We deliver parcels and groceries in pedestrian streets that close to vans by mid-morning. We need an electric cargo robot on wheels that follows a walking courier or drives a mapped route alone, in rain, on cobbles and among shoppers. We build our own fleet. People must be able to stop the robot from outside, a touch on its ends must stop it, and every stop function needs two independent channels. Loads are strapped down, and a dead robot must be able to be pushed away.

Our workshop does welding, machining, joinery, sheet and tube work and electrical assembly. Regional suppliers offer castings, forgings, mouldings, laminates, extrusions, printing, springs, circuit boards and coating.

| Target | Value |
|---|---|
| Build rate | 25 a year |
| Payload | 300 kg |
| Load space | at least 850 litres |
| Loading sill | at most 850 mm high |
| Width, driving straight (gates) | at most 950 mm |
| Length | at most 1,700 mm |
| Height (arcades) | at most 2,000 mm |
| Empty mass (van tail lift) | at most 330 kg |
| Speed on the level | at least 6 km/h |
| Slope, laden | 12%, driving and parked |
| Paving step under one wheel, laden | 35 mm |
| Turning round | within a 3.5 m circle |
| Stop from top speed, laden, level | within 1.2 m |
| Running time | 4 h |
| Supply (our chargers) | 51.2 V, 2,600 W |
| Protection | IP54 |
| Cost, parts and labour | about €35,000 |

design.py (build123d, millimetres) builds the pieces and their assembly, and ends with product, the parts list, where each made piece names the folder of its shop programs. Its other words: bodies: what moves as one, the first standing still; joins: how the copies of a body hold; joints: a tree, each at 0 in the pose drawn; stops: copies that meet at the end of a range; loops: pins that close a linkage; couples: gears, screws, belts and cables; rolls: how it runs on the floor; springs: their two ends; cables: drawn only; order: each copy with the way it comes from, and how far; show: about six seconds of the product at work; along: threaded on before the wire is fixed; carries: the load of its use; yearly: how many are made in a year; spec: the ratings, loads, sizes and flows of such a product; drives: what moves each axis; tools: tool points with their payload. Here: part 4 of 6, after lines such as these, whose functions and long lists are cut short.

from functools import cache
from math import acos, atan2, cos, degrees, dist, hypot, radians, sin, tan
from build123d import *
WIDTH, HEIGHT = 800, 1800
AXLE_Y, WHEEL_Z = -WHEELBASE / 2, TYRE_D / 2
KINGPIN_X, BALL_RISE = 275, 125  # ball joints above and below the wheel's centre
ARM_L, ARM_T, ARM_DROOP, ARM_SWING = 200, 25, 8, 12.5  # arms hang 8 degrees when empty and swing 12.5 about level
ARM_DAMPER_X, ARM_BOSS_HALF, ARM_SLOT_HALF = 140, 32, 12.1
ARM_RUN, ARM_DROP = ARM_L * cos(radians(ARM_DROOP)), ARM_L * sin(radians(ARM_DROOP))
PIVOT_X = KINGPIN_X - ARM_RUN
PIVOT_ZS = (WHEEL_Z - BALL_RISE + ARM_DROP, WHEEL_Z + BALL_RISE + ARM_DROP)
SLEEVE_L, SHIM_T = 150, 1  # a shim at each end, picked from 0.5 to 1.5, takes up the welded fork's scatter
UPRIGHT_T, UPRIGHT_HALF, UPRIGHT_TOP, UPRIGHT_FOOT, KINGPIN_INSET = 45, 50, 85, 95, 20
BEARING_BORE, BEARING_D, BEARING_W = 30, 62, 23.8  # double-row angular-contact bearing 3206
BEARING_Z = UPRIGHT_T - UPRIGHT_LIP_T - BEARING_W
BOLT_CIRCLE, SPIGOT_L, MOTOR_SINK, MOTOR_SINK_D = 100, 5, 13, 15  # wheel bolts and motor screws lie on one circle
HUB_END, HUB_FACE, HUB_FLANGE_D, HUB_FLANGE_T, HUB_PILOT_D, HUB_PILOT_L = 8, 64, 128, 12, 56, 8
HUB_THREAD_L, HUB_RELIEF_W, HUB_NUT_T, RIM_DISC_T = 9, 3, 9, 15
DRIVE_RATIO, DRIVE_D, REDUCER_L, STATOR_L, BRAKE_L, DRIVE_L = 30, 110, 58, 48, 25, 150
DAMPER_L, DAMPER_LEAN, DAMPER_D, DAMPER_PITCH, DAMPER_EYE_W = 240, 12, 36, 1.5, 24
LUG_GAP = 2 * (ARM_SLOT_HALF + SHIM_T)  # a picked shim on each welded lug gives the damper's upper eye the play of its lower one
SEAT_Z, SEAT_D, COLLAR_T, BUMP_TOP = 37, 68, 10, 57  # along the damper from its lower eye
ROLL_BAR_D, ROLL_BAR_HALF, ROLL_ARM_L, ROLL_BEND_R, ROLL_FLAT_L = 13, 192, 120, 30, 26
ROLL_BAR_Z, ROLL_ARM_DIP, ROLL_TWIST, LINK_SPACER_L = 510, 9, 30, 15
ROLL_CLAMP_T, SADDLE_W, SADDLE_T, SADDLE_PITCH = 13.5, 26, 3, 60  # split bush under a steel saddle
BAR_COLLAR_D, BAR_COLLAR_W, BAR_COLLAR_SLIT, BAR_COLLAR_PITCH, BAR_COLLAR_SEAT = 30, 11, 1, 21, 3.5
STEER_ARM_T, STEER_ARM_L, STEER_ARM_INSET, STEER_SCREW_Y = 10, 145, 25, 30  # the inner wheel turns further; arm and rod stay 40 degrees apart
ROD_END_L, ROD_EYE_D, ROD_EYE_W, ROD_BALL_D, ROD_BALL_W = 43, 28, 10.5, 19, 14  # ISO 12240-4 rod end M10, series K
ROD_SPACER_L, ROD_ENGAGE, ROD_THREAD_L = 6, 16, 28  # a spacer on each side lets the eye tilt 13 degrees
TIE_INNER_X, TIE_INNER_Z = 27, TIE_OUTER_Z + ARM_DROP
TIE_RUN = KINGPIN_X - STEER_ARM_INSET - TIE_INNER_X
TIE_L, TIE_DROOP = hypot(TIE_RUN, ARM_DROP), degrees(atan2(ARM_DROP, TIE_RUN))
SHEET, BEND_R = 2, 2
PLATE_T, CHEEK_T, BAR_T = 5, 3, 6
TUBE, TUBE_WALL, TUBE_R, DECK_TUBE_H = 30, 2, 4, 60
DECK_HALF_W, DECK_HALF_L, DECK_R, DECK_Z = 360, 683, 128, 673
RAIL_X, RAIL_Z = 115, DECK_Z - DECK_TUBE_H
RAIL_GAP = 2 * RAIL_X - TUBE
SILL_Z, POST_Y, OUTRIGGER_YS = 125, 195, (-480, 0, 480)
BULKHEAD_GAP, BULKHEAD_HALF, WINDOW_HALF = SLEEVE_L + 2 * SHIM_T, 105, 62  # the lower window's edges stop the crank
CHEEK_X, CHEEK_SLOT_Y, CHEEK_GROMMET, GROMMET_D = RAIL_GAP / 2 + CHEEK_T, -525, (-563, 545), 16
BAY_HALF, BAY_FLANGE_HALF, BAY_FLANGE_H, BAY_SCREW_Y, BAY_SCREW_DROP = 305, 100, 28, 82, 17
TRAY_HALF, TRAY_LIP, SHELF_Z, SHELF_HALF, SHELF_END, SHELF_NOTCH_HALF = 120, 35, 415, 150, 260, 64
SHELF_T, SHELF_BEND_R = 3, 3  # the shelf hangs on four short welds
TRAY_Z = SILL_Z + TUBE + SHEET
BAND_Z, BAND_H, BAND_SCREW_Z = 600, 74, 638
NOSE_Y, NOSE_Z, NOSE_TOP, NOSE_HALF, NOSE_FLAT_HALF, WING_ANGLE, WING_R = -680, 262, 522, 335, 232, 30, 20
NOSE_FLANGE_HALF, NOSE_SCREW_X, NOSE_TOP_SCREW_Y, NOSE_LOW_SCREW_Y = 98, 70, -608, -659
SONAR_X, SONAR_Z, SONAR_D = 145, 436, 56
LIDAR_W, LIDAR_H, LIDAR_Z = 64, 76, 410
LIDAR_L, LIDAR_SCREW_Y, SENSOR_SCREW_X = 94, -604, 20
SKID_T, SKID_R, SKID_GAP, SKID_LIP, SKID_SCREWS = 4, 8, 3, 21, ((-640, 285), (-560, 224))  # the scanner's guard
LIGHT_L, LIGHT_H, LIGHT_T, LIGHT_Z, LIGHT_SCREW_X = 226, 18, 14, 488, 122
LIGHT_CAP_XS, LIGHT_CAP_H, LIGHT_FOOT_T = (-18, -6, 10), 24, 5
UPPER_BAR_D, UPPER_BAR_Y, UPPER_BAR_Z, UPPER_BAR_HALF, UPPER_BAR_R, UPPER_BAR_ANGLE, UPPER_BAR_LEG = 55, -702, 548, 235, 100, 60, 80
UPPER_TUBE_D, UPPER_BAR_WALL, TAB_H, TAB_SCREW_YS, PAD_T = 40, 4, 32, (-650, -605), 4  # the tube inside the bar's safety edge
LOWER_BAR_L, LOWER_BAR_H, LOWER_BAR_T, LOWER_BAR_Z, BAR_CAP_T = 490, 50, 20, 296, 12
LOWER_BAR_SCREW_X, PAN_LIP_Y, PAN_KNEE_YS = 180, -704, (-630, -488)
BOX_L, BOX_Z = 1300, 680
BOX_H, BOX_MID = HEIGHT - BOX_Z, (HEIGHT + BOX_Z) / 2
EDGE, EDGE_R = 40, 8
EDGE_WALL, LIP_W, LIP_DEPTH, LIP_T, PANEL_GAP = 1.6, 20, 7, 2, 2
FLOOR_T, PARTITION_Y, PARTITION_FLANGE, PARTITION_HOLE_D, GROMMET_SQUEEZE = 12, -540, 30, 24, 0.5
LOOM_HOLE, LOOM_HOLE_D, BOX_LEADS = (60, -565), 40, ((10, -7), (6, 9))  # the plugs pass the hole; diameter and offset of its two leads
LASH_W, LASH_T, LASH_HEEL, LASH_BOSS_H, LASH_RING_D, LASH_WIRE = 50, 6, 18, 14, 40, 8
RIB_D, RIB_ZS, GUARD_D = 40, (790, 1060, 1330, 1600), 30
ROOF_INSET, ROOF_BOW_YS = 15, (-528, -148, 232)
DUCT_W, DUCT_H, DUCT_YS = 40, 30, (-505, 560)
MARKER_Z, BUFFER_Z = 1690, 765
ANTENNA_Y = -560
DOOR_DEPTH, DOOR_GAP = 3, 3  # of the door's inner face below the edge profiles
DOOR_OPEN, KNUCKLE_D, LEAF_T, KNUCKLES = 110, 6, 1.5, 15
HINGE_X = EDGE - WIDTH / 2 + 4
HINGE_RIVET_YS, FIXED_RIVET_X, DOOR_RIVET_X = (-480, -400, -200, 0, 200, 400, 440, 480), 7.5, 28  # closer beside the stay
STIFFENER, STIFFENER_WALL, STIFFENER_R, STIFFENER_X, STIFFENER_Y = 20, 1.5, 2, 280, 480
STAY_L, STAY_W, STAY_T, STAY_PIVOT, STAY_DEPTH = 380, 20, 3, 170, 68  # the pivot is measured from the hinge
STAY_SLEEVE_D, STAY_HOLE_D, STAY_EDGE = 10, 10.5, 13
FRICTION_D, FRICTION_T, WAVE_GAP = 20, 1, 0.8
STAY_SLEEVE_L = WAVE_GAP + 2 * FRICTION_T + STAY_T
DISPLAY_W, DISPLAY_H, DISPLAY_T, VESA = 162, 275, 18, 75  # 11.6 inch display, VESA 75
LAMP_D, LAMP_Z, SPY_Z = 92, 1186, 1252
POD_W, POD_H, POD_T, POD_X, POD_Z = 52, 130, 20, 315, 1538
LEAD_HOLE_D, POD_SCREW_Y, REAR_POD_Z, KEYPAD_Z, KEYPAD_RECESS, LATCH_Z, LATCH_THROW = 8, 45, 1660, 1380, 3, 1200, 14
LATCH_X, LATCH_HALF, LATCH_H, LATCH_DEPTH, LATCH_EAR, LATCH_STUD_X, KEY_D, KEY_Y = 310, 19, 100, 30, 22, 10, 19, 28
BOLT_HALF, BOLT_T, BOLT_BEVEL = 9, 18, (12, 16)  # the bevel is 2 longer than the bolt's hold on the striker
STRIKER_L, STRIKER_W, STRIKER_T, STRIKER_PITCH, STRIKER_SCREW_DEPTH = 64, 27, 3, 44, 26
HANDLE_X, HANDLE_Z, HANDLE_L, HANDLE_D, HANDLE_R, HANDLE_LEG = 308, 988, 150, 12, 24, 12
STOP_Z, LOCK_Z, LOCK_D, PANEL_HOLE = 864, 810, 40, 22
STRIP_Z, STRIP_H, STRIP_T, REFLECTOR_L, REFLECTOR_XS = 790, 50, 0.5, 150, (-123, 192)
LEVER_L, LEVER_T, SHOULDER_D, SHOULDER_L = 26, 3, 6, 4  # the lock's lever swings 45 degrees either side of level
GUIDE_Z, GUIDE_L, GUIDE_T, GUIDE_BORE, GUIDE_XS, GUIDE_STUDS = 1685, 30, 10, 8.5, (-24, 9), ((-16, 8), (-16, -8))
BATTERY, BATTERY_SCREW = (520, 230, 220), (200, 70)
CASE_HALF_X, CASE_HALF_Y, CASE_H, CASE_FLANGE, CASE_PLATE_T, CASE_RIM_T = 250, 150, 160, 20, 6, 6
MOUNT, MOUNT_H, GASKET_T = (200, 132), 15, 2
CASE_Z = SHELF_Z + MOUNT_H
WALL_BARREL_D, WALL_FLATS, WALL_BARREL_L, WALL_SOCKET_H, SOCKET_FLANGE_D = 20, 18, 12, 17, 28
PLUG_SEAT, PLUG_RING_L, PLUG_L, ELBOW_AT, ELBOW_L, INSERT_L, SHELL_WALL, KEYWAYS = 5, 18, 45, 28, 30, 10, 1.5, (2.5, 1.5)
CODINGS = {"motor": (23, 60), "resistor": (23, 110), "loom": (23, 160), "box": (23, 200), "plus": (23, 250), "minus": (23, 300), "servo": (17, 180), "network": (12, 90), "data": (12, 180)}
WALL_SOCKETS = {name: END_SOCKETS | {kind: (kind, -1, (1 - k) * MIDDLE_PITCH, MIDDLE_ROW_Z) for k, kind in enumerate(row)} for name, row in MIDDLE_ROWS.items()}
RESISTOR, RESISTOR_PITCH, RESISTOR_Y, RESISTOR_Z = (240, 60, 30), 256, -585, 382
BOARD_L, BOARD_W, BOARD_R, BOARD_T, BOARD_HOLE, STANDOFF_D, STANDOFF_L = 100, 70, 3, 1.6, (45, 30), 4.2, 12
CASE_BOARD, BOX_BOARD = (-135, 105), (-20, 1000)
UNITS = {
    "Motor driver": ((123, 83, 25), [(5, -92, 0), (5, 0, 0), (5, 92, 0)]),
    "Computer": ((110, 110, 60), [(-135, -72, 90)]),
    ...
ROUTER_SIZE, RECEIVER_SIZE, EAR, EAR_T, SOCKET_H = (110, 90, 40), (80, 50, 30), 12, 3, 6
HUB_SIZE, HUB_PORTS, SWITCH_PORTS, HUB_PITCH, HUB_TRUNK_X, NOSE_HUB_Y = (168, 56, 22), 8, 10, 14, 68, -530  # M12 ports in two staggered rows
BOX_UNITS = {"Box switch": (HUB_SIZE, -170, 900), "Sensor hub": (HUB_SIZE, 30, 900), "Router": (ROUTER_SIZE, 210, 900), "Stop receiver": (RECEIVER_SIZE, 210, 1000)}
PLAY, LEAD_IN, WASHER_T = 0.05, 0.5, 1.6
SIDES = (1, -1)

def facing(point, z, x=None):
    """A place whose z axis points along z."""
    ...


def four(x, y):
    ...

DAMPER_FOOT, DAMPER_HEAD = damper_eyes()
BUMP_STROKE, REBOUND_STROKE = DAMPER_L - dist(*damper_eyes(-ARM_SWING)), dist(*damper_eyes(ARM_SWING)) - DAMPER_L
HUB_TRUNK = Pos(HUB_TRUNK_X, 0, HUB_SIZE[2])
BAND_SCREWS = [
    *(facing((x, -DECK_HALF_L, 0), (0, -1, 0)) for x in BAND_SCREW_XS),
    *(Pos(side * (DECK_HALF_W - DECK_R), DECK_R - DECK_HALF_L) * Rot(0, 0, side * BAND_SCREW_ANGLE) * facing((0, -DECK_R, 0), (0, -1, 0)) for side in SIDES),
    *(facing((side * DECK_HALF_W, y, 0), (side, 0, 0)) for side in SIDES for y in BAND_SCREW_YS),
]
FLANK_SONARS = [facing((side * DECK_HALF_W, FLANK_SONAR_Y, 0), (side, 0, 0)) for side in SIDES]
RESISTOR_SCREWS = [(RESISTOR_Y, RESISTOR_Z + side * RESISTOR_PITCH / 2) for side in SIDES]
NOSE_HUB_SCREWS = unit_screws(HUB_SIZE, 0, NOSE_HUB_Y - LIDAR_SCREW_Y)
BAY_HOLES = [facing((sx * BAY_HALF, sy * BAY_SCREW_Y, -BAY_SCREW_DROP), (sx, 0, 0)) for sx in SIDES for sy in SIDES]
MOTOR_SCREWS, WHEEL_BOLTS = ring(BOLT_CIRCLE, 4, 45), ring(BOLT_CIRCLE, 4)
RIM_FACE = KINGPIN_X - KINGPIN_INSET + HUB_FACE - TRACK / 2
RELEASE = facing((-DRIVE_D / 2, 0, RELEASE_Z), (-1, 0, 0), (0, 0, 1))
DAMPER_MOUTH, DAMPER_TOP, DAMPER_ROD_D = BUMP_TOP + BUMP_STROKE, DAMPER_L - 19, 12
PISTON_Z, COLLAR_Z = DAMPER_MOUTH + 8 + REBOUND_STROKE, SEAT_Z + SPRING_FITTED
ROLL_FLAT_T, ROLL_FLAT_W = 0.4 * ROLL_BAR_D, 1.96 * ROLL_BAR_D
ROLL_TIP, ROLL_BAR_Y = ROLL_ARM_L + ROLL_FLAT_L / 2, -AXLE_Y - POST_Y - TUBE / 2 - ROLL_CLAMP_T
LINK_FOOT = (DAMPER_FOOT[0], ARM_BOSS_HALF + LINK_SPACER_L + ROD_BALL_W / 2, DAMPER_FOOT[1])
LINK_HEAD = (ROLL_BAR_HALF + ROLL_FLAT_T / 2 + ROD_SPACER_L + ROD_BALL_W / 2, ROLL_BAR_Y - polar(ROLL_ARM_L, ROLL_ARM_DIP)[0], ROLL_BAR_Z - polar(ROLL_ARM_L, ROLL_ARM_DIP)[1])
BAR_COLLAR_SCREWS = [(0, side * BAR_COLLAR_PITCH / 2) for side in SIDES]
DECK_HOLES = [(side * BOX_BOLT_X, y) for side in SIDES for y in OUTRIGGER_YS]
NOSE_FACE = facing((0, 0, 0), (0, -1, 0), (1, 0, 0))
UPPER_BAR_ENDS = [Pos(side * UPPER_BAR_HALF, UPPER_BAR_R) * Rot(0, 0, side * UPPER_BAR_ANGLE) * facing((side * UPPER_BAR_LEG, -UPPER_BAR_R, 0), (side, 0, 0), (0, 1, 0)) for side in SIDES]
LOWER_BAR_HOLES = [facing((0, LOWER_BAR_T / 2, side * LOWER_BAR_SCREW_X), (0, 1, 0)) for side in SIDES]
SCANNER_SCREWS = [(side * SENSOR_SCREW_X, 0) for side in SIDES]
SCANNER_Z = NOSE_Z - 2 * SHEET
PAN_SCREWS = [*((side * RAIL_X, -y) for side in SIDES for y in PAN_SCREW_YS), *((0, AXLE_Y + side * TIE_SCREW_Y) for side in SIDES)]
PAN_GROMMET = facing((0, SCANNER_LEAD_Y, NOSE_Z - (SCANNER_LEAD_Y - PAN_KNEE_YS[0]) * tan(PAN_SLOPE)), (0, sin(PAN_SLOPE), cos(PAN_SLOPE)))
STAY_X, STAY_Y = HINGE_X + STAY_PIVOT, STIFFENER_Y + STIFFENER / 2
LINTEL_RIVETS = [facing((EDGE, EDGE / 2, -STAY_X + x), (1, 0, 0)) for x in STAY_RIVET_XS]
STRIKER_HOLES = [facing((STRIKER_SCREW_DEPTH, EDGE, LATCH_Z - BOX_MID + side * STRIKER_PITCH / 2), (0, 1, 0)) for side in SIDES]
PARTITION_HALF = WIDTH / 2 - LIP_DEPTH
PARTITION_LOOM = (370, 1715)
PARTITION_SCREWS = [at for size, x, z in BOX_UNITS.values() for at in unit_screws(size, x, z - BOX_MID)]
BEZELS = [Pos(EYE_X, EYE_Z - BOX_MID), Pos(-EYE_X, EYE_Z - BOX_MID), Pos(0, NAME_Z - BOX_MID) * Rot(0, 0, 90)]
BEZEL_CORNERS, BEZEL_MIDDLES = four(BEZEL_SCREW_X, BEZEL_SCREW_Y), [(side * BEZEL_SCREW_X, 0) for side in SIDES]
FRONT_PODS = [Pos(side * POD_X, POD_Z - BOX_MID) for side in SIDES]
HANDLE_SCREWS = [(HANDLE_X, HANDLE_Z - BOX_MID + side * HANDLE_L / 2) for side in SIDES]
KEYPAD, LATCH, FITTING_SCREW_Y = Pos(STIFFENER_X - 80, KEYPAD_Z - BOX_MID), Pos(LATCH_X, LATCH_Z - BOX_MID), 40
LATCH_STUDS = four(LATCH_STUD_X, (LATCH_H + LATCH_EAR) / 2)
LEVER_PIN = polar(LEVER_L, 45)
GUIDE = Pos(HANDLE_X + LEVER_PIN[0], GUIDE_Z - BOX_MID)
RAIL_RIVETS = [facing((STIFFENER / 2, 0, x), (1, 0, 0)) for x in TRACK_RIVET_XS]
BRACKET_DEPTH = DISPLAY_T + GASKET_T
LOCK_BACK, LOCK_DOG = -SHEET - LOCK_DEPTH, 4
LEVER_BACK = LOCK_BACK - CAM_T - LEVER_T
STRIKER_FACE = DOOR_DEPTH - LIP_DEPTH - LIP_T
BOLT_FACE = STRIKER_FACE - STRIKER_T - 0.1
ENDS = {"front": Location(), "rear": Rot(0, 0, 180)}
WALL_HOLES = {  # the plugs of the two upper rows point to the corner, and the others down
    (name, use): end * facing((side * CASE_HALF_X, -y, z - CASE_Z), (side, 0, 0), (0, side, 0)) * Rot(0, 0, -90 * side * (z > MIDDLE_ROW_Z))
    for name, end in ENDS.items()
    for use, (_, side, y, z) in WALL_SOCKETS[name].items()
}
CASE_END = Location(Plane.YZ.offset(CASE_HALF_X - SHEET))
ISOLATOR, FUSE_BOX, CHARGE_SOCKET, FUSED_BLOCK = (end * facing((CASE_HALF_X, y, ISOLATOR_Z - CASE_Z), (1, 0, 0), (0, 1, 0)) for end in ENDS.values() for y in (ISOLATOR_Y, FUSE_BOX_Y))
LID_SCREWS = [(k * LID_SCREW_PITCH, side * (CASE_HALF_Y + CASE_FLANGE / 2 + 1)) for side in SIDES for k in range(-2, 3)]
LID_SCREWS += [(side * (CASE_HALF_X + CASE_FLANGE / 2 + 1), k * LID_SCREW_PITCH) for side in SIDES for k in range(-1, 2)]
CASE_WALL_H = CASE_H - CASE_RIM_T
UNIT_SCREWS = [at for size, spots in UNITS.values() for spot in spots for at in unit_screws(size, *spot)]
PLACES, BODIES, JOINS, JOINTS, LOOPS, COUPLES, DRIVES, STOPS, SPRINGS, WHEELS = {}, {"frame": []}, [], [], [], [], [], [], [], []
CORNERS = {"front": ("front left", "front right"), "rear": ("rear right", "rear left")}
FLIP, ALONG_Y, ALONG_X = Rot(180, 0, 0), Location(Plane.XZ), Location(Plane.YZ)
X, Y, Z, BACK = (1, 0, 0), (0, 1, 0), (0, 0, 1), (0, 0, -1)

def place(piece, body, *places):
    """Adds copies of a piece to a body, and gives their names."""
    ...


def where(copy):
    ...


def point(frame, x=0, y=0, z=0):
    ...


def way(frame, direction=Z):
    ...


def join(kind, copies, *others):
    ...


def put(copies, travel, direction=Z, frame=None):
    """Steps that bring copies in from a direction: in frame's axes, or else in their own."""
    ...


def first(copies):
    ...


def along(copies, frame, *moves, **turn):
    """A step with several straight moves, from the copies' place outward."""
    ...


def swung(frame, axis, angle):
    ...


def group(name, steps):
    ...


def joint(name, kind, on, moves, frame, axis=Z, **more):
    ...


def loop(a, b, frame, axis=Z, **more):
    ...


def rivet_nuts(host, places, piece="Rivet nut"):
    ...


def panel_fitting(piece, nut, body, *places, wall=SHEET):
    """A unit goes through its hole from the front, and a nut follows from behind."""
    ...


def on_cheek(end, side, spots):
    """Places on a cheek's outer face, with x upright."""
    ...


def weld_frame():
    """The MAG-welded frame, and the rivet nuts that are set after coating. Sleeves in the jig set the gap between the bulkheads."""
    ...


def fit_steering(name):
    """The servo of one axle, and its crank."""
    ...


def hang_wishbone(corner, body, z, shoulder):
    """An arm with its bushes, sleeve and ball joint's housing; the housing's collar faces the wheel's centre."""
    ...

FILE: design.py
def fit_corner(name, end, hand):
    """One wheel's arms, upright, drive, damper, tie rod and link. In its axes x points outward and hand * y to the droid's middle."""
    corner = ENDS[end] * Pos(0, AXLE_Y) * Rot(0, 0, 90 - 90 * hand)
    upright, wheel, spinning, release, lower, upper = (f"{name} {part}" for part in ("upright", "wheel", "rotor", "brake release", "lower arm", "upper arm"))
    axis = corner * Pos(KINGPIN_X - KINGPIN_INSET, 0, WHEEL_Z) * ALONG_X
    drive, kingpin = axis * Rot(0, 0, 90 - 90 * hand), corner * Pos(KINGPIN_X, 0, WHEEL_Z)

    # Upright, hub and gear motor
    block_ = place("Upright", upright, axis)
    bearing = place("Bearing outer", upright, axis * Pos(0, 0, BEARING_Z)) + place("Bearing inner", wheel, axis * Pos(0, 0, BEARING_Z))
    hub, nut = place("Hub", wheel, axis), place("Hub nut", wheel, axis * Pos(0, 0, BEARING_Z - HUB_NUT_T))
    spacer = place("Bearing spacer", upright, axis * Pos(0, 0, SPIGOT_L))
    fixed = [copy for piece in ("Drive reducer", "Drive stator", "Brake", "Encoder", "Drive cover") for copy in place(piece, upright, drive)]
    output, rotor, handle = place("Drive output", wheel, drive), place("Drive rotor", spinning, drive), place("Release lever", release, drive * RELEASE)
    screws = place("Drive screw", upright, *(axis * Pos(x, y, UPRIGHT_T - MOTOR_SINK) for x, y in MOTOR_SCREWS))
    steer_arm = place("Steering arm", upright, kingpin * Pos(0, 0, UPRIGHT_TOP + STEER_ARM_T / 2) * Rot(90 - 90 * hand, 0, 0))
    arm_screws = place("Steering arm screw", upright, *(kingpin * Pos(0, side * STEER_SCREW_Y, UPRIGHT_FOOT) for side in SIDES))
    join("press", bearing[:1], *block_)
    join("press", bearing[1:], *hub)
    bench = first(block_) + put(bearing, 60, BACK) + put(hub, 60) + put(nut, 40, BACK) + put(spacer, 40, BACK)
    bench += put(fixed + output + rotor + handle, 80, BACK, drive) + put(screws, 100) + put(steer_arm, 30, Z, corner) + put(arm_screws, 40)
    joint(wheel, "hinge", upright, wheel, Pos(*point(axis, z=BEARING_Z + BEARING_W / 2)), X)
    joint(spinning, "hinge", upright, spinning, Pos(*point(axis, z=-REDUCER_L)), X)
    joint(release, "hinge", upright, release, drive * RELEASE, BACK, range=[0, 90], holds_by=handle + fixed[-1:])
    STOPS.extend({"joint": release, "at": angle, "between": handle + fixed[-1:]} for angle in (0, 90))
    COUPLES.append({"follows": spinning, "drive": wheel, "ratio": DRIVE_RATIO, "between": rotor + output, "unit": True})
    DRIVES.append({"joint": wheel, "by": [fixed[1], *rotor], "rated": 60, "peak": 120, "speed": 450, "brake": True})

    # Wishbones
    steps, arms, pivots = [], {}, []
    for body, z, outward in ((lower, PIVOT_ZS[0], FLIP), (upper, PIVOT_ZS[1], Location())):
        arms[body], outer, bushed = hang_wishbone(corner, body, z, outward)
        centre = kingpin * outward * Pos(0, 0, BALL_RISE)
        stud, circlip = place("Joint stud", upright, centre), place("Circlip", body, where(outer[0]) * Pos(0, 0, ARM_T / 2))
        join("snap", circlip, *outer)
        steps += group(body, bushed + put(outer + stud, 40, BACK, where(outer[0])) + put(circlip, 10))
        bench += put([f"@{body}"], 60, Z, centre)
        pivot = corner * Pos(PIVOT_X, 0, z) * Rot(90 * hand, 0, 0)
        pivots += put(place("Pivot shim", "frame", *(pivot * turn * Pos(0, 0, SLEEVE_L / 2) for turn in (Location(), FLIP))), 45, X, corner)
        pivots += put(place("Pivot bolt", "frame", pivot * Pos(0, 0, BULKHEAD_GAP / 2 + PLATE_T)), 200)
        pivots += put(place("Pivot nut", "frame", pivot * FLIP * Pos(0, 0, BULKHEAD_GAP / 2 + PLATE_T)), 30)
    joint(f"{name} suspension", "hinge", "frame", upper, arms[upper], (0, -1, 0), range=[ARM_DROOP - ARM_SWING, ARM_DROOP + ARM_SWING])
    joint(lower, "hinge", "frame", lower, arms[lower], (0, -1, 0))
    joint(f"{name} kingpin", "ball", upper, upright, kingpin * Pos(0, 0, BALL_RISE))
    loop(lower, upright, kingpin * Pos(0, 0, -BALL_RISE), type="ball")
    steps += group(f"{name} corner", bench) + put([f"@{name} corner"], 450, X, corner) + pivots

    # Coil-over damper
    damper, rod = f"{name} damper", f"{name} damper rod"
    strut = corner * Pos(DAMPER_FOOT[0], 0, DAMPER_FOOT[1]) * Rot(0, -DAMPER_LEAN, 0)
    unit = place("Damper body", damper, strut) + place("Damper rod", rod, strut)
    spring, collar = place("Spring", damper, strut * Pos(0, 0, SEAT_Z)), place("Spring collar", damper, strut * Pos(0, 0, COLLAR_Z))
    lock_ring = place("Lock ring", damper, strut * Pos(0, 0, COLLAR_Z + COLLAR_T))
    head, foot = (strut * Pos(0, 0, z) * Rot(-90 * hand, 0, 0) for z in (DAMPER_L, 0))
    steps += group(damper, first(unit) + put(spring, 240) + put(collar, 80) + put(lock_ring, 80)) + along([f"@{damper}"], corner, (0, 0, 400), turn=swung(strut, Y, DAMPER_LEAN + 4))
    steps += put(place("Pivot shim", "frame", *(head * turn * Pos(0, 0, ARM_SLOT_HALF) for turn in (Location(), FLIP))), 45, X, corner)
    steps += put(place("Damper bolt", "frame", head * Pos(0, 0, LUG_GAP / 2 + PLATE_T)), 60) + put(place("Damper nut", "frame", head * FLIP * Pos(0, 0, LUG_GAP / 2 + PLATE_T)), 25)
    joint(damper, "hinge", "frame", damper, head)
    joint(f"{name} stroke", "slide", damper, rod, strut * Pos(0, 0, DAMPER_MOUTH), range=[-REBOUND_STROKE, BUMP_STROKE])
    loop(rod, upper, foot)
    STOPS.extend({"joint": f"{name} suspension", "at": ARM_DROOP + way_ * ARM_SWING, "between": unit} for way_ in SIDES)
    SPRINGS.append({"copy": spring[0], "from": [damper, point(strut, z=COLLAR_Z)], "to": [rod, point(strut, z=SEAT_Z)]})

    # Link from the damper's lower bolt to the anti-roll bar
    link, bar_arm = f"{name} link", f"{end} roll bar" if hand > 0 else f"{end} bar twist"
    low, high = foot * Pos(0, 0, LINK_FOOT[1]), corner * Pos(LINK_HEAD[0], hand * LINK_HEAD[1], LINK_HEAD[2]) * Rot(0, 90, 0)
    eye = high * Pos(0, 0, ROLL_BAR_HALF - LINK_HEAD[0])
    upward = (high.position - low.position).normalized()
    across = Vector(way(corner, X))
    shank = place("Roll link", link, facing(low.position, upward, across - upward * upward.dot(across)))
    balls = place("Link ball", upper, low) + place("Link ball", bar_arm, high)
    spacers = place("Link spacer", upper, foot * Pos(0, 0, ARM_BOSS_HALF)) + place("Rod spacer", bar_arm, eye * Pos(0, 0, ROLL_FLAT_T / 2))
    bolts = place("Foot bolt", upper, low * Pos(0, 0, ROD_BALL_W / 2)) + place("Link bolt", bar_arm, high * Pos(0, 0, ROD_BALL_W / 2))
    nuts = place("Damper nut", upper, foot * FLIP * Pos(0, 0, ARM_BOSS_HALF)) + place("Damper nut", bar_arm, eye * FLIP * Pos(0, 0, ROLL_FLAT_T / 2))
    steps += put(spacers, 200, X, corner) + put(shank + balls, 200, X, corner) + put(bolts[:1], 115) + put(bolts[1:], 60) + put(nuts, 20)
    joint(link, "ball", upper, link, low)
    loop(link, bar_arm, high, type="ball")

    # Tie rod
    tie, crank = f"{name} tie rod", f"{end} crank"
    inner = corner * Pos(TIE_INNER_X, hand * STEER_ARM_L, TIE_INNER_Z)
    line, outer = inner * Rot(0, TIE_DROOP, 0), inner * Pos(TIE_RUN, 0, -ARM_DROP) * FLIP
    eyes = [line, line * Pos(TIE_L, 0) * Rot(0, 0, 180)]
    bar = place("Tie rod", tie, line * Pos(TIE_L / 2, 0) * Rot(0, 90, 0))
    bench = first(bar) + put(place("Tie rod nut", tie, *(at * Pos(ROD_END_L, 0) * Rot(0, 90, 0) for at in eyes)), 30, BACK)
    bolts, spacers, stack = [], [], ROD_BALL_W / 2 + ROD_SPACER_L
    for at, centre, body, bolt in zip(eyes, (inner, outer), (crank, upright), ("Crank bolt", "Steering bolt")):
        bench += put(place("Rod end", tie, at) + place("Rod end ball", body, centre), 30, (-1, 0, 0), at)
        spacers += place("Rod spacer", body, *(centre * turn * Pos(0, 0, -stack) for turn in (Location(), FLIP)))
        bolts += place(bolt, body, centre * Pos(0, 0, stack))
    steps += group(tie, bench) + along([f"@{tie}"], corner, (0, hand * 30, 0), (400, 0, 0)) + put(spacers, 30, (0, hand, 0), corner) + put(bolts, 60)
    steps += put(place("Steering nut", upright, outer * FLIP * Pos(0, 0, stack + STEER_ARM_T)), 20)
    joint(tie, "ball", crank, tie, inner)
    loop(tie, upright, outer, type="ball")

    # Wheel
    centre = axis * Pos(0, 0, HUB_FACE - RIM_FACE)
    rim, tyre = place("Rim", wheel, centre), place("Tyre", wheel, centre)
    bolts = place("Wheel bolt", wheel, *(axis * Pos(x, y, HUB_FACE + RIM_DISC_T) for x, y in WHEEL_BOLTS))
    WHEELS.append([wheel, *tyre])
    return steps, put(rim + tyre, 150) + put(bolts, 80)

def fit_roll_bar(name):
    """The bar turns in its clamps with one link, and twists when the other link doesn't follow."""
    end, body = ENDS[name], f"{name} roll bar"
    axis = end * Pos(0, AXLE_Y + ROLL_BAR_Y, ROLL_BAR_Z)
    seats = [axis * Pos(side * RAIL_X, 0) * ALONG_Y for side in SIDES]
    under, over = place("Roll clamp", "frame", *(at * FLIP for at in seats)), place("Roll clamp", "frame", *seats)
    bar = place("Roll bar", body, axis * Rot(ROLL_ARM_DIP, 0, 0))
    saddles = place("Roll saddle", "frame", *seats)
    screws = place("Clamp screw", "frame", *(at * Pos(0, side * SADDLE_PITCH / 2, SADDLE_T - ROLL_CLAMP_T) for at in seats for side in SIDES))
    joint(body, "hinge", "frame", body, axis, X)
    # The twist along the bar's back is taken as one hinge
    joint(f"{name} bar twist", "hinge", body, f"{name} bar twist", axis, X, range=[-ROLL_TWIST, ROLL_TWIST], flexes=bar[0])
    steps = put(under, 30, BACK) + along(bar, end, (0, -25, 0), (700, 0, 0), turn=swung(axis, X, 90 - ROLL_ARM_DIP))
    for side, half, saddle in zip(SIDES, over, saddles):
        steps += along([half], end, (0, -15, 0), (0, 0, -90), (side * 400, 0, 0)) + along([saddle], end, (0, -35, 0), (0, 0, -110), (side * 400, 0, 0))
    steps += put(screws, 50)
    for side in SIDES:
        collar = axis * Pos(side * (RAIL_GAP - BAR_COLLAR_W - 0.4) / 2, 0)
        halves = place("Collar base", body, collar * FLIP) + place("Collar cap", body, collar)
        join("clamp", halves, *bar)
        steps += put(halves, 30) + put(place("Collar screw", body, *(collar * Pos(x, y, BAR_COLLAR_SEAT) for x, y in BAR_COLLAR_SCREWS)), 30)
    return steps


def fit_board(at):
    """A controller board on four standoffs, which are pressed in from behind the sheet at z = 0."""
    spots = [at * Pos(x, y) for x, y in four(*BOARD_HOLE)]
    standoffs = place("Standoff", "frame", *spots)
    board, screws = place("Controller board", "frame", at * Pos(0, 0, STANDOFF_L)), place("Board screw", "frame", *(spot * Pos(0, 0, STANDOFF_L + BOARD_T) for spot in spots))
    return standoffs, put(standoffs, 20, BACK), put(board, 30) + put(screws, 20)


CASE, PLATE = Pos(0, 0, CASE_Z), Pos(0, 0, CASE_Z + SHEET + CASE_PLATE_T)
CONNECTORS = {kind: (f"{kind.title()} socket", f"{kind.title()} plug") for kind in CODINGS} | {"loom": ("Wall socket", "Angled plug"), "plus": ("Pole socket", "Pole plug")}


def fit_electrics():
    """The enclosure is wired on the bench and slides in from the side, and the battery below it. Then every plug goes on in plain sight, from the droid's flanks."""
    case, plate = place("Case", "frame", CASE), place("Mounting plate", "frame", CASE * Pos(0, 0, SHEET))
    standoffs, pressed, board = fit_board(CASE * Pos(*CASE_BOARD, SHEET))
    join("press", standoffs, *plate)
    fitted = first(plate) + pressed + board
    for piece, (size, spots) in UNITS.items():
        fitted += put(place(piece, "frame", *(PLATE * Pos(x, y) * Rot(0, 0, turn) for x, y, turn in spots)), 100)
    fitted += put(place("Unit screw", "frame", *(PLATE * Pos(x, y, EAR_T) for x, y in UNIT_SCREWS)), 100)
    ends, rim = place("Case end", "frame", *(CASE * end * CASE_END for end in ENDS.values())), place("Case rim", "frame", CASE * Pos(0, 0, CASE_WALL_H))
    mounts = place("Rubber mount", "frame", *(Pos(x, y, SHELF_Z) for x, y in four(*MOUNT)))
    join("weld", ends, *case, *rim)
    join("weld", rim, *case)
    join("glue", mounts, *case)  # bedded in sealant
    bench = first(case) + put(ends, 30) + put(rim, 30) + put(["@mounting plate"], 200, Z, CASE)
    bench += put(mounts, 40, BACK) + put(place("Mount nut", "frame", *(PLATE * Pos(x, y) for x, y in four(*MOUNT))), 200)
    plugged = []
    for (name, use), at in sorted(WALL_HOLES.items(), key=lambda hole: hole[1].position.Z):
        kind = WALL_SOCKETS[name][use][0]
        bench += put(place(CONNECTORS[kind][0] if kind in CONNECTORS else "Case vent", "frame", CASE * at), 30)
        bench += along(place("Gland nut", "frame", CASE * at * Pos(0, 0, -SHEET) * FLIP), CASE, way(at, (0, 0, 1 - WALL_BARREL_L)), (0, 0, CASE_H))
        if kind in CONNECTORS:
            plugged += put(place(CONNECTORS[kind][1], "frame", CASE * at * Pos(0, 0, PLUG_SEAT)), 60)
    for piece, at in (("Isolator", ISOLATOR), ("Charge socket", CHARGE_SOCKET), ("Fuse", FUSE_BOX), ("Fused block", FUSED_BLOCK)):
        bench += panel_fitting(piece, "Barrel nut", "frame", CASE * at)
    gasket = place("Lid gasket", "frame", CASE * Pos(0, 0, CASE_H))
    join("glue", gasket, *rim)
    bench += put(gasket, 20) + put(place("Lid spacer", "frame", *(CASE * Pos(x, y, CASE_H) for x, y in LID_SCREWS)), 20) + put(place("Case lid", "frame", CASE * Pos(0, 0, CASE_H + GASKET_T)), 20)
    bench += put(place("Lid screw", "frame", *(CASE * Pos(x, y, CASE_H + GASKET_T + SHEET) for x, y in LID_SCREWS)), 20)
    steps = group("mounting plate", fitted) + group("enclosure", bench) + put(["@enclosure"], 700, X, CASE)
    steps += put(place("Mount screw", "frame", *(Pos(x, y, SHELF_Z - SHELF_T) * FLIP for x, y in four(*MOUNT))), 30)
    steps += put(place("Battery", "frame", Pos(0, 0, TRAY_Z)), 700, X)
    steps += put(place("Battery screw", "frame", *(Pos(x, y, TRAY_Z - SHEET) * FLIP for x, y in four(*BATTERY_SCREW))), 40) + plugged
    for side in SIDES:
        steps += put(place("Side cover", "frame", Rot(0, 0, 90 - 90 * side) * Pos(BAY_HALF, 0) * ALONG_X), 200)
    return steps + put(place("Cover screw", "frame", *(Pos(0, 0, z) * at * Pos(0, 0, SHEET) for z in (TRAY_Z, SHELF_Z) for at in BAY_HOLES)), 40)


NOSE_HUB, TRUNK_PLUG = Pos(0, NOSE_HUB_Y, LIDAR_Z - LIDAR_H / 2), HUB_TRUNK * Pos(0, 0, PLUG_SEAT)


def fit_nose(name, light):
    """Lidar, hub, brake resistors, nose, bars, belly pan, scanner with its guard, and band of one end."""
    end = ENDS[name]
    face, seat = end * Pos(0, NOSE_Y) * NOSE_FACE, end * Pos(0, LIDAR_SCREW_Y, LIDAR_Z - LIDAR_H / 2)
    steps = put(place("Lidar", "frame", seat), 200, (0, -1, 0)) + put(place("Lidar screw", "frame", *(seat * Pos(side * SENSOR_SCREW_X, 0, -BAR_T) * FLIP for side in SIDES)), 30)
    steps += put(place("Sensor hub", "frame", end * NOSE_HUB), 300) + put(place("Unit screw", "frame", *(seat * Pos(x, y, EAR_T) for x, y in NOSE_HUB_SCREWS)), 300)
    steps += put(place("Straight plug", "frame", end * NOSE_HUB * TRUNK_PLUG), 30)
    for side in SIDES:
        steps += put(place("Brake resistor", "frame", *on_cheek(end, side, [(RESISTOR_Y, RESISTOR_Z)])), 60)
        steps += put(place("Cover screw", "frame", *(at * Pos(0, 0, SHEET) for at in on_cheek(end, side, RESISTOR_SCREWS))), 40)
        steps += put(place("Cheek grommet", "frame", *on_cheek(end, side, [CHEEK_GROMMET])), 20)

    nose = place("Nose", "frame", end * Pos(0, NOSE_Y))
    clinch = place("Clinch nut", "frame", *(face * Pos(side * LIGHT_SCREW_X, LIGHT_Z, -SHEET) * FLIP for side in SIDES))
    join("press", clinch, *nose)
    ears = [face * Pos(side * LIGHT_SCREW_X, LIGHT_Z) * Rot(0, 0, 90 - 90 * side) for side in SIDES]
    bench = first(nose) + put(clinch, 20) + put(place("Lead grommet", "frame", face * Pos(0, LOWER_BAR_Z)), 20) + put(place(light, "frame", face * Pos(0, LIGHT_Z)), 30)
    bench += put(place("Light cap", "frame", *ears), 30) + put(place("Light screw", "frame", *(at * Pos(0, 0, LIGHT_FOOT_T) for at in ears)), 30)
    bench += panel_fitting("Nose sonar", "Sonar nut", "frame", *(face * Pos(side * SONAR_X, SONAR_Z) for side in SIDES))
    middle = end * facing((0, NOSE_Y - LOWER_BAR_T / 2, LOWER_BAR_Z), X, BACK)
    bar, caps = place("Lower bar", "frame", middle), place("Bar cap", "frame", *(middle * turn * Pos(0, 0, LOWER_BAR_L / 2) for turn in (Location(), FLIP)))
    strip = place("Contact strip", "frame", face * Pos(0, LOWER_BAR_Z, LOWER_BAR_T))
    join("press", caps, *bar)
    join("glue", strip, *bar)
    steps += group(f"{name} lower bar", first(bar) + rivet_nuts(bar[0], [middle * at for at in LOWER_BAR_HOLES]) + put(caps, 30) + put(strip, 20))
    spots = [face * Pos(side * LOWER_BAR_SCREW_X, LOWER_BAR_Z, -SHEET) * FLIP for side in SIDES]
    bench += put([f"@{name} lower bar"], 50, Z, face) + put(place("Wide washer", "frame", *spots), 20) + put(place("Bar screw", "frame", *(at * Pos(0, 0, WASHER_T) for at in spots)), 40)
    steps += group(f"{name} nose", bench) + put([f"@{name} nose"], 150, Z, face)
    steps += put(place("Nose screw", "frame", *(end * Pos(side * NOSE_SCREW_X, NOSE_TOP_SCREW_Y, NOSE_TOP) for side in SIDES)), 40)

    middle = end * Pos(0, UPPER_BAR_Y, UPPER_BAR_Z)
    bar, plugs = place("Upper bar", "frame", middle), place("Bar plug", "frame", *(middle * at for at in UPPER_BAR_ENDS))
    tabs = place("Bar tab", "frame", *(middle * Pos(x, 0) * ALONG_X for x in (CHEEK_X + PAD_T, -CHEEK_X - PAD_T - PLATE_T)))
    pads = place("Bar pad", "frame", *(end * Pos(x, sum(TAB_SCREW_YS) / 2, UPPER_BAR_Z) * ALONG_X for x in (CHEEK_X, -CHEEK_X - PAD_T)))
    join("weld", tabs, *bar)
    join("press", plugs, *bar)
    edge = place("Safety edge", "frame", middle)
    join("glue", edge, *bar)
    for pad, tab in zip(pads, tabs):
        join("glue", [pad], tab)
    steps += group(f"{name} upper bar", first(bar) + put(tabs, 60, Y, end) + put(edge, 100, (0, -1, 0)) + put(plugs, 30) + put(pads, 100, Y, end)) + put([f"@{name} upper bar"], 200, (0, -1, 0), end)
    for side in SIDES:
        spots = [end * facing((side * RAIL_GAP / 2, y, UPPER_BAR_Z), (side, 0, 0)) for y in TAB_SCREW_YS]
        steps += along(place("Tab bolt", "frame", *(at * Pos(0, 0, CHEEK_T + PAD_T + PLATE_T) for at in spots)), end, (side * 50, 0, 0), (0, 15, 0), (0, 0, 200))
        steps += along(place("Tab nut", "frame", *(at * FLIP for at in spots)), end, (-side * 20, 0, 0), (0, 15, 0), (0, 0, 200))

    steps += put(place("Belly pan", "frame", end), 200, BACK)
    steps += put(place("Cover screw", "frame", *(end * Pos(x, y, SILL_Z - SHEET) * FLIP for x, y in PAN_SCREWS)), 40)
    steps += put(place("Pan grommet", "frame", end * PAN_GROMMET), 20)
    base = end * Pos(0, NOSE_LOW_SCREW_Y, SCANNER_Z)
    bench = first(place("Scanner bracket", "frame", base)) + put(place("Scanner", "frame", base * FLIP), 30)
    bench += put(place("Scanner screw", "frame", *(base * Pos(x, y, SHEET) for x, y in SCANNER_SCREWS)), 30)
    steps += group(f"{name} scanner", bench) + put([f"@{name} scanner"], 100, BACK, end)
    steps += put(place("Low nose screw", "frame", *(base * Pos(side * NOSE_SCREW_X, 0) * FLIP for side in SIDES)), 40)
    steps += put(place("Scanner guard", "frame", end), 200, BACK)
    steps += put(place("Guard screw", "frame", *(at * Pos(0, 0, SKID_T) for side in SIDES for at in on_cheek(end, side, SKID_SCREWS))), 40)
    level = end * Pos(0, 0, BAND_SCREW_Z)
    steps += put(place("Band", "frame", level), 750, (0, -1, 0)) + put(place("Cover screw", "frame", *(level * at * Pos(0, 0, SHEET) for at in BAND_SCREWS)), 40)
    return steps + panel_fitting("Flank sonar", "Gland nut", "frame", *(level * at * Pos(0, 0, SHEET) for at in FLANK_SONARS), wall=SHEET + TUBE)


DOORS = {name: end * Pos(0, DOOR_DEPTH - BOX_L / 2, BOX_MID) * ALONG_Y for name, end in ENDS.items()}


def stay_level(name):
    """The top of a door's top rail: x along the door, y the depth behind it."""
    return DOORS[name] * Pos(0, STAY_Y) * Rot(-90, 0, 0)


def inward(origin, a, b):
    """The place of a profile whose lips run along a and b."""
    return facing(origin, Vector(a).cross(Vector(b)), a)


def box_ring(z, up):
    """Four profiles and four corners, bonded into the top or the bottom of the box."""
    longs = place("Long edge", "frame", *(inward((side * WIDTH / 2, 0, z), (-side, 0, 0), (0, 0, up)) for side in SIDES))
    steps, corners, crosses = [], {}, []
    for sy, door in zip(SIDES, ("rear", "front")):
        cross = place("Cross edge" if up > 0 else "Lintel", "frame", inward((0, sy * BOX_L / 2, z), (0, -sy, 0), (0, 0, up)))
        bench, crosses = first(cross), crosses + cross
        if up < 0:
            bench += put(place("Stay bracket", "frame", stay_level(door) * Pos(STAY_X, STAY_DEPTH)), 30, Y)
            bench += put(place("Bracket rivet", "frame", *(where(cross[0]) * at * Pos(0, 0, STAY_T) for at in LINTEL_RIVETS)), 30)
        for sx, long in zip(SIDES, longs):
            corner = place("Box corner", "frame", facing((sx * WIDTH / 2, sy * BOX_L / 2, z), (0, 0, up), (-sx, 0, 0) if sx * sy * up > 0 else (0, -sy, 0)))
            join("glue", corner, *cross, long)
            bench += put(corner, 40, (sx, 0, 0), Location())
            corners[sx, sy] = corner[0]
        steps += group(f"edge {z} {sy}", bench)
    ring_ = first([f"@edge {z} 1"]) + put(longs, 40, (0, -1, 0), Location()) + put([f"@edge {z} -1"], 40, (0, -1, 0), Location())
    return steps + group(f"ring {z}", ring_), corners, longs + crosses


PARTITION = Pos(0, PARTITION_Y, BOX_MID) * ALONG_Y
FLOOR_TOP = BOX_Z + LIP_DEPTH


def build_box():
    """The box is bonded on the bench and bolted on over the deck; the roof goes on last."""
    (low_steps, low_corners, low_edges), (top_steps, top_corners, top_edges) = box_ring(BOX_Z, 1), box_ring(HEIGHT, -1)
    floor, roof = place("Floor", "frame", Pos(0, 0, FLOOR_TOP - FLOOR_T)), place("Roof", "frame", Pos(0, 0, HEIGHT))
    sides = place("Side panel", "frame", *(Rot(0, 0, 90 - 90 * side) * Pos(WIDTH / 2 - LIP_DEPTH, 0, BOX_MID) * ALONG_X for side in SIDES))
    posts, fittings = [], []
    for (sx, sy), corner in low_corners.items():
        hinged = sx == sy
        lips = ((-sx, 0, 0), (0, -sy, 0))
        post = place("Hinge post" if hinged else "Strike post" if sy > 0 else "Latch post", "frame", inward((sx * WIDTH / 2, sy * BOX_L / 2, BOX_MID), *(lips if hinged else lips[::-1])))
        flank = facing((sx * WIDTH / 2, sy * (BOX_L / 2 - EDGE / 2 - 2), 0), (sx, 0, 0), (0, sx, 0))
        stuck = place("Marker", "frame", flank * Pos(0, MARKER_Z)) + (place("Buffer", "frame", flank * Pos(0, BUFFER_Z)) if sy > 0 else [])
        join("glue", post, corner, top_corners[sx, sy], sides[sx < 0], *stuck)
        posts, fittings = posts + post, fittings + stuck + place("Post grommet", "frame", flank * Pos(0, MARKER_Z, -EDGE) * FLIP)
    for panel_, low, top in zip(sides, low_edges, top_edges):
        join("glue", [panel_], low, top)
    partition = place("Partition", "frame", PARTITION)
    standoffs, pressed, board = fit_board(PARTITION * Pos(BOX_BOARD[0], BOX_BOARD[1] - BOX_MID, -SHEET))
    units = [place(piece, "frame", PARTITION * Pos(x, z - BOX_MID))[0] for piece, (_, x, z) in BOX_UNITS.items()]
    ribs = place("Partition rib", "frame", *(facing((0, PARTITION_Y + SHEET + RIB_D / 2, z), X, Y) for z in RIB_ZS))
    bows = place("Roof bow", "frame", *(facing((0, y, HEIGHT - STIFFENER / 2), X, Y) for y in ROOF_BOW_YS))
    guard = place("Sill guard", "frame", facing((0, BOX_L / 2 - LIP_DEPTH - LIP_T - GUARD_D / 2, BOX_Z + EDGE + STIFFENER / 2), X, Y))
    duct = place("Cable duct", "frame", facing((PARTITION_HALF - DUCT_W / 2, DUCT_YS[0], PARTITION_LOOM[1]), Y, X))
    edging = place("Floor edging", "frame", where(floor[0]))
    ears = [PARTITION * Pos(x, y) for x, y in PARTITION_SCREWS]
    clinch = place("Clinch nut", "frame", *(at * Pos(0, 0, -SHEET) * FLIP for at in ears))
    grommet = place("Grommet", "frame", Pos(*LOOM_HOLE, FLOOR_TOP))
    join("press", standoffs + clinch, *partition)
    join("press", grommet, *floor)
    join("glue", floor, *low_edges)
    join("glue", roof, *top_edges)
    join("glue", partition, *sides, *ribs)
    join("glue", roof, *bows)
    join("glue", edging, *floor)
    join("glue", guard, low_edges[2])
    join("glue", duct, sides[0])
    fitted = first(partition) + pressed + put(clinch, 20) + put(ribs, 30, Y, Location()) + board + put(units, 30) + put(place("Unit screw", "frame", *(at * Pos(0, 0, EAR_T) for at in ears)), 30)
    fitted += put(place("Loom grommet", "frame", PARTITION * Pos(PARTITION_LOOM[0], PARTITION_LOOM[1] - BOX_MID)), 20)
    fitted += put(place("Angled plug", "frame", where("Sensor hub-3") * TRUNK_PLUG), 30)
    bench = first([f"@ring {BOX_Z}"]) + put(["@floor"], 40, BACK, Location()) + put(guard, 40, Z, Location()) + put(posts, 60, Z, Location()) + put(["@partition"], 1200, Z, Location())
    bench += put([f"@ring {HEIGHT}"], 100, Z, Location()) + put(sides, 40) + put(fittings, 30) + put(duct, 60, (-1, 0, 0))
    steps = low_steps + top_steps + group("floor", first(floor) + put(edging, 20)) + group("partition", fitted) + group("box", bench)
    steps += put(place("Deck", "frame", Pos(0, 0, DECK_Z)), 40) + put(["@box"], 60, Z, Location()) + put(grommet, 40)
    seats = [Pos(x, y, FLOOR_TOP + LIP_T) * Rot(0, 0, 180 * (x < 0)) for x, y in DECK_HOLES]
    steps += put(place("Floor sleeve", "frame", *(at * Pos(0, 0, -FLOOR_T - LIP_T) for at in seats)), 40)
    for at in seats:
        steps += along(place("Lashing plate", "frame", at), Location(), (-at.position.X / 4, 0, 0), (0, RIB_D, 0), (0, 0, BOX_H))
    steps += put(place("Lashing ring", "frame", *(Pos(x, y, FLOOR_TOP + LIP_T + LASH_T) for x, y in DECK_HOLES)), 30)
    steps += put(place("Box bolt", "frame", *(at * Pos(0, 0, LASH_T + LASH_BOSS_H) for at in seats)), 60)
    antenna = panel_fitting("Antenna", "Antenna nut", "frame", Pos(0, ANTENNA_Y, HEIGHT + SHEET))
    join("glue", ["Antenna-1"], *roof)  # bedded in sealant
    return steps, group("roof", first(roof) + put(bows, 30, BACK, Location()) + antenna) + put(["@roof"], 40, Z, Location())


def fit_stay(name, track):
    """The link hangs under bracket and track on two sleeves, which its screws clamp. Gives the steps, and the washer that drags on the track."""
    body, pivot = f"{name} stay", stay_level(name) * Pos(STAY_X, STAY_DEPTH)
    pins = [pivot * Pos(x, 0, -FRICTION_T - WAVE_GAP) for x in (0, STAY_L)]
    link, sleeves = place("Stay link", body, pins[0] * Pos(0, 0, -STAY_T)), place("Stay sleeve", body, *pins)
    waves = place("Wave washer", body, *(at * Pos(0, 0, (WAVE_GAP - 0.5) / 2) for at in pins))
    under, over = (place("Friction washer", body, *(at * Pos(0, 0, z) for at in pins)) for z in (WAVE_GAP, STAY_SLEEVE_L - FRICTION_T))
    joint(body, "hinge", "frame", body, pivot)
    loop(f"{name} door", body, pivot * Pos(STAY_L, 0), type="slot", along=way(pivot, X))
    STOPS.append({"joint": f"{name} door", "at": DOOR_OPEN, "between": [sleeves[1], track]})
    way_in = ((0, 0, -20), (0, STAY_EDGE + STAY_W / 2 + 2, 0), (0, 0, 200))
    steps = along(under, pivot, *way_in) + along(waves, pivot, *way_in) + along(link, pivot, *way_in) + put(over, 100) + put(sleeves, 100)
    steps += put(place("Wide washer", body, *(at * Pos(0, 0, STAY_SLEEVE_L) for at in pins)), 100) + put(place("Stay screw", body, *(at * Pos(0, 0, STAY_SLEEVE_L + WASHER_T) for at in pins)), 100)
    return steps + along(place("Stay nut", body, *(at * Pos(0, 0, -STAY_T) * FLIP for at in pins)), pivot, *way_in), under[1]


def hang_door(name, skin_piece, post, pods, fit_out, **released):
    """A door with its stiffeners, handle, stop button and cameras; fit_out adds what only this door has."""
    body, door = f"{name} door", DOORS[name]
    front, hinge = door * Pos(0, 0, SHEET), door * Pos(HINGE_X, 0)
    skin = place(skin_piece, body, door)
    bars = place("Door stile", body, *(door * facing((side * STIFFENER_X, 0, -STIFFENER / 2), Y, X) for side in SIDES))
    bars += [place(piece, body, door * facing((0, side * STIFFENER_Y, -STIFFENER / 2), X, Y))[0] for piece, side in zip(("Top rail", "Door rail"), SIDES)]
    track = place("Stay track", body, stay_level(name))
    strip = place("Reflective strip", body, front * Pos(0, STRIP_Z - BOX_MID))
    reflectors = place("Reflector", body, *(front * Pos(x, STRIP_Z - BOX_MID, STRIP_T) for x in REFLECTOR_XS))
    join("glue", bars + strip, *skin)
    join("glue", reflectors, *strip)
    bench = first(skin) + put(bars[:2], 30, BACK, door) + put(bars[2:], 30, BACK, door) + put(strip, 10) + put(reflectors, 10)
    bench += put(track, 20) + put(place("Track rivet", body, *(where(bars[2]) * at * Pos(0, 0, STAY_T) for at in RAIL_RIVETS)), 40)
    bench += put(place("Handle", body, front * Pos(HANDLE_X, HANDLE_Z - BOX_MID)), 20) + put(place("Handle screw", body, *(door * Pos(x, y) * FLIP for x, y in HANDLE_SCREWS)), 30)
    bench += panel_fitting("Stop button", "Panel nut", body, front * Pos(HANDLE_X, STOP_Z - BOX_MID))
    steps = []
    for at in pods:
        pod, camera = place("Camera pod", body, front * at), place("Camera", body, front * at * Pos(0, 0, POD_T - 4))
        join("glue", camera, *pod)
        steps += group(pod[0].lower(), first(pod) + put(camera, 30, BACK))
        bench += put(place("Lead grommet", body, front * at), 20) + put([f"@{pod[0].lower()}"], 20, Z, door) + put(place("Pod screw", body, *(door * at * Pos(0, side * POD_SCREW_Y) * FLIP for side in SIDES)), 30)
    bench += fit_out(body, door, front)
    leaves, seal = place("Fixed leaf", "frame", hinge) + place("Door leaf", body, hinge), place("Door seal", "frame", door * Pos(0, 0, DOOR_DEPTH - LIP_DEPTH))
    tape = place("Hinge tape", "frame", hinge * Pos(0, 0, DOOR_DEPTH - LIP_DEPTH + LEAF_T))
    join("glue", seal, post, *(f"{piece}-{2 if name == 'front' else 1}" for piece in ("Lintel", "Cross edge")))
    join("glue", tape, leaves[0])
    stay, washer = fit_stay(name, *track)
    joint(body, "hinge", "frame", body, hinge, (0, -1, 0), range=[0, DOOR_OPEN], holds_by=[washer, *track], **released)
    steps += put(seal, 30) + put(leaves, 30) + put(tape, 30, X) + put(place("Post rivet", "frame", *(hinge * Pos(FIXED_RIVET_X, y, DOOR_DEPTH - LIP_DEPTH + LEAF_T) for y in HINGE_RIVET_YS)), 30)
    return steps + group(body, bench) + put([f"@{body}"], 100, Z, door) + put(place("Door rivet", body, *(hinge * Pos(DOOR_RIVET_X, y, SHEET) for y in HINGE_RIVET_YS)), 30) + stay


def fit_face(body, door, front):
    """Eyes, name plate, lamp, follow camera, lock, and the first half of the lock rod's guide."""
    studs = place("Guide stud", body, *(front * GUIDE * Pos(x, y) * FLIP for x, y in GUIDE_STUDS))
    join("press", studs, "Front door-1")
    steps = put(studs, 40, BACK) + put(place("Rod guide", body, door * GUIDE * Pos(0, 0, -GUIDE_T)), 40, BACK)
    for at in BEZELS:
        back, eye = door * at * Pos(0, 0, -SHEET), at in BEZELS[:2]
        plate = place("Eye surround" if eye else "Name plate", body, back)
        bezel = place("Bezel", body, front * at)
        join("glue", bezel + plate, "Front door-1")  # bedded in sealant
        steps += put(bezel, 20) + put(plate, 30, BACK)
        steps += put(place("Bezel screw", body, *(back * Pos(x, y) * FLIP for x, y in BEZEL_CORNERS + BEZEL_MIDDLES * (not eye))), 30)
        if eye:
            gasket = place("Display gasket", body, back * FLIP)
            join("glue", gasket, *plate)
            steps += put(gasket, 20) + put(place("Display", body, back * Pos(0, 0, DISPLAY_T - BRACKET_DEPTH)), 30, BACK) + put(place("Display bracket", body, back), 40, BACK)
            steps += put(place("Bracket screw", body, *(back * Pos(x, y, -SHEET) * FLIP for x, y in BEZEL_MIDDLES)), 40)
            steps += put(place("Display screw", body, *(back * Pos(x, y, -BRACKET_DEPTH - SHEET) * FLIP for x, y in four(VESA / 2, VESA / 2))), 30)
    steps += panel_fitting("Centre lamp", "Lamp nut", body, front * Pos(0, LAMP_Z - BOX_MID)) + panel_fitting("Follow camera", "Camera nut", body, front * Pos(0, SPY_Z - BOX_MID))
    lock = front * Pos(HANDLE_X, LOCK_Z - BOX_MID)
    unit = place("Lock body", body, lock) + place("Lock knob", "lock", lock)
    steps += put(unit, 30) + put(place("Panel nut", body, lock * Pos(0, 0, -SHEET) * FLIP), 30)
    joint("lock", "hinge", body, "lock", lock, BACK, range=[0, 90], holds_by=unit)
    STOPS.extend({"joint": "lock", "at": angle, "between": unit} for angle in (0, 90))
    return steps


def fit_keypad(body, door, front):
    """The keypad, and the latch's studs: nothing on the door's outside can be unscrewed."""
    studs = place("Latch stud", body, *(front * LATCH * Pos(x, y) * FLIP for x, y in LATCH_STUDS))
    join("press", studs, "Rear door-1")
    steps = put(studs, 20, BACK) + put(place("Lead grommet", body, front * KEYPAD), 20) + put(place("Keypad", body, front * KEYPAD), 20)
    return steps + put(place("Fitting screw", body, *(door * KEYPAD * Pos(0, side * FITTING_SCREW_Y) * FLIP for side in SIDES)), 30)


def fit_striker():
    """It is fitted through the open doorway."""
    door, spots, way_in = DOORS["rear"], [where("Strike post-1") * at for at in STRIKER_HOLES], ((-60, 0, 0), (0, 0, 200))
    nuts, striker = place("Rivet nut", "frame", *spots), place("Striker", "frame", door * Pos(WIDTH / 2 - EDGE, LATCH_Z - BOX_MID, STRIKER_FACE))
    screws = place("Cover screw", "frame", *(at * Pos(0, 0, STRIKER_T) for at in spots))
    join("crimp", nuts, "Strike post-1")
    return along(nuts, door, *way_in) + along(striker, door, *way_in) + along(screws, door, *way_in)


def fit_catches():
    """The front door's cam and rod, which one knob works, and the rear door's latch."""
    door = DOORS["front"]
    lock, guide = door * Pos(HANDLE_X, LOCK_Z - BOX_MID, SHEET), door * GUIDE * Pos(0, 0, -GUIDE_T)
    way_in, back = ((0, 0, -30), (-20, 0, 0), (0, 0, -30), (0, BOX_H, 0)), lock * Pos(0, 0, LEVER_BACK)
    pin = back * Pos(*LEVER_PIN)
    eye = pin * Pos(0, 0, -SHOULDER_L / 2)
    bench = first(place("Lock lever", "lock", back)) + put(place("Lock rod", "lock rod", eye), 20, BACK)
    bench += put(place("Rod screw", "lock", pin * FLIP), 20) + put(place("Latch nut", "lock", pin * Pos(0, 0, LEVER_T)), 20)
    joint("lock rod", "hinge", "lock", "lock rod", eye)
    loop("lock rod", "front door", guide, type="slot", along=way(door, Y))
    steps = along(place("Lock cam", "lock", lock * Pos(0, 0, LOCK_BACK)), door, *way_in) + group("lock rod", bench) + along(["@lock rod"], door, *way_in)
    for piece, at in (("Wide washer", back * FLIP), ("Cam screw", back * FLIP * Pos(0, 0, WASHER_T))):
        steps += along(place(piece, "lock", at), door, *way_in)
    steps += along(place("Rod guide", "front door", guide * FLIP), door, *way_in)
    steps += along(place("Latch nut", "front door", *(guide * Pos(x, y, -GUIDE_T) * FLIP for x, y in GUIDE_STUDS)), door, *way_in)
    latch = DOORS["rear"] * LATCH
    unit = place("Latch case", "rear door", latch) + place("Latch bolt", "latch", latch)
    joint("latch", "slide", "rear door", "latch", latch * Pos(LATCH_HALF, 0, BOLT_FACE - BOLT_T / 2), (-1, 0, 0), range=[0, LATCH_THROW])
    DRIVES.append({"joint": "latch", "by": unit, "rated": 100, "peak": 150, "speed": 30, "brake": False})
    STOPS.extend({"joint": "latch", "at": travel, "between": unit} for travel in (0, LATCH_THROW))
    way_in = ((0, 0, -30), (-60, 0, 0), (0, 0, -60), (0, BOX_H, 0))
    steps += along(unit, latch, *way_in)
    for x, y in LATCH_STUDS:
        steps += along(place("Latch nut", "rear door", latch * Pos(x, y, -EAR_T) * FLIP), latch, (0, 0, -100), (0, BOX_H, 0))
    return steps


ORDER, WHEEL_STEPS = weld_frame(), []

for end_name in ENDS:
    ORDER += fit_steering(end_name) + fit_roll_bar(end_name)
    for corner_name, corner_hand in zip(CORNERS[end_name], SIDES):
        corner_steps, wheel_steps = fit_corner(corner_name, end_name, corner_hand)
        ORDER, WHEEL_STEPS = ORDER + corner_steps, WHEEL_STEPS + wheel_steps
ORDER += fit_electrics() + fit_nose("front", "Head light") + fit_nose("rear", "Tail light") + WHEEL_STEPS
BOX_STEPS, ROOF_STEPS = build_box()
ORDER += BOX_STEPS + fit_striker()
ORDER += hang_door("front", "Front door", "Latch post-1", FRONT_PODS, fit_face, after={"lock": 90})
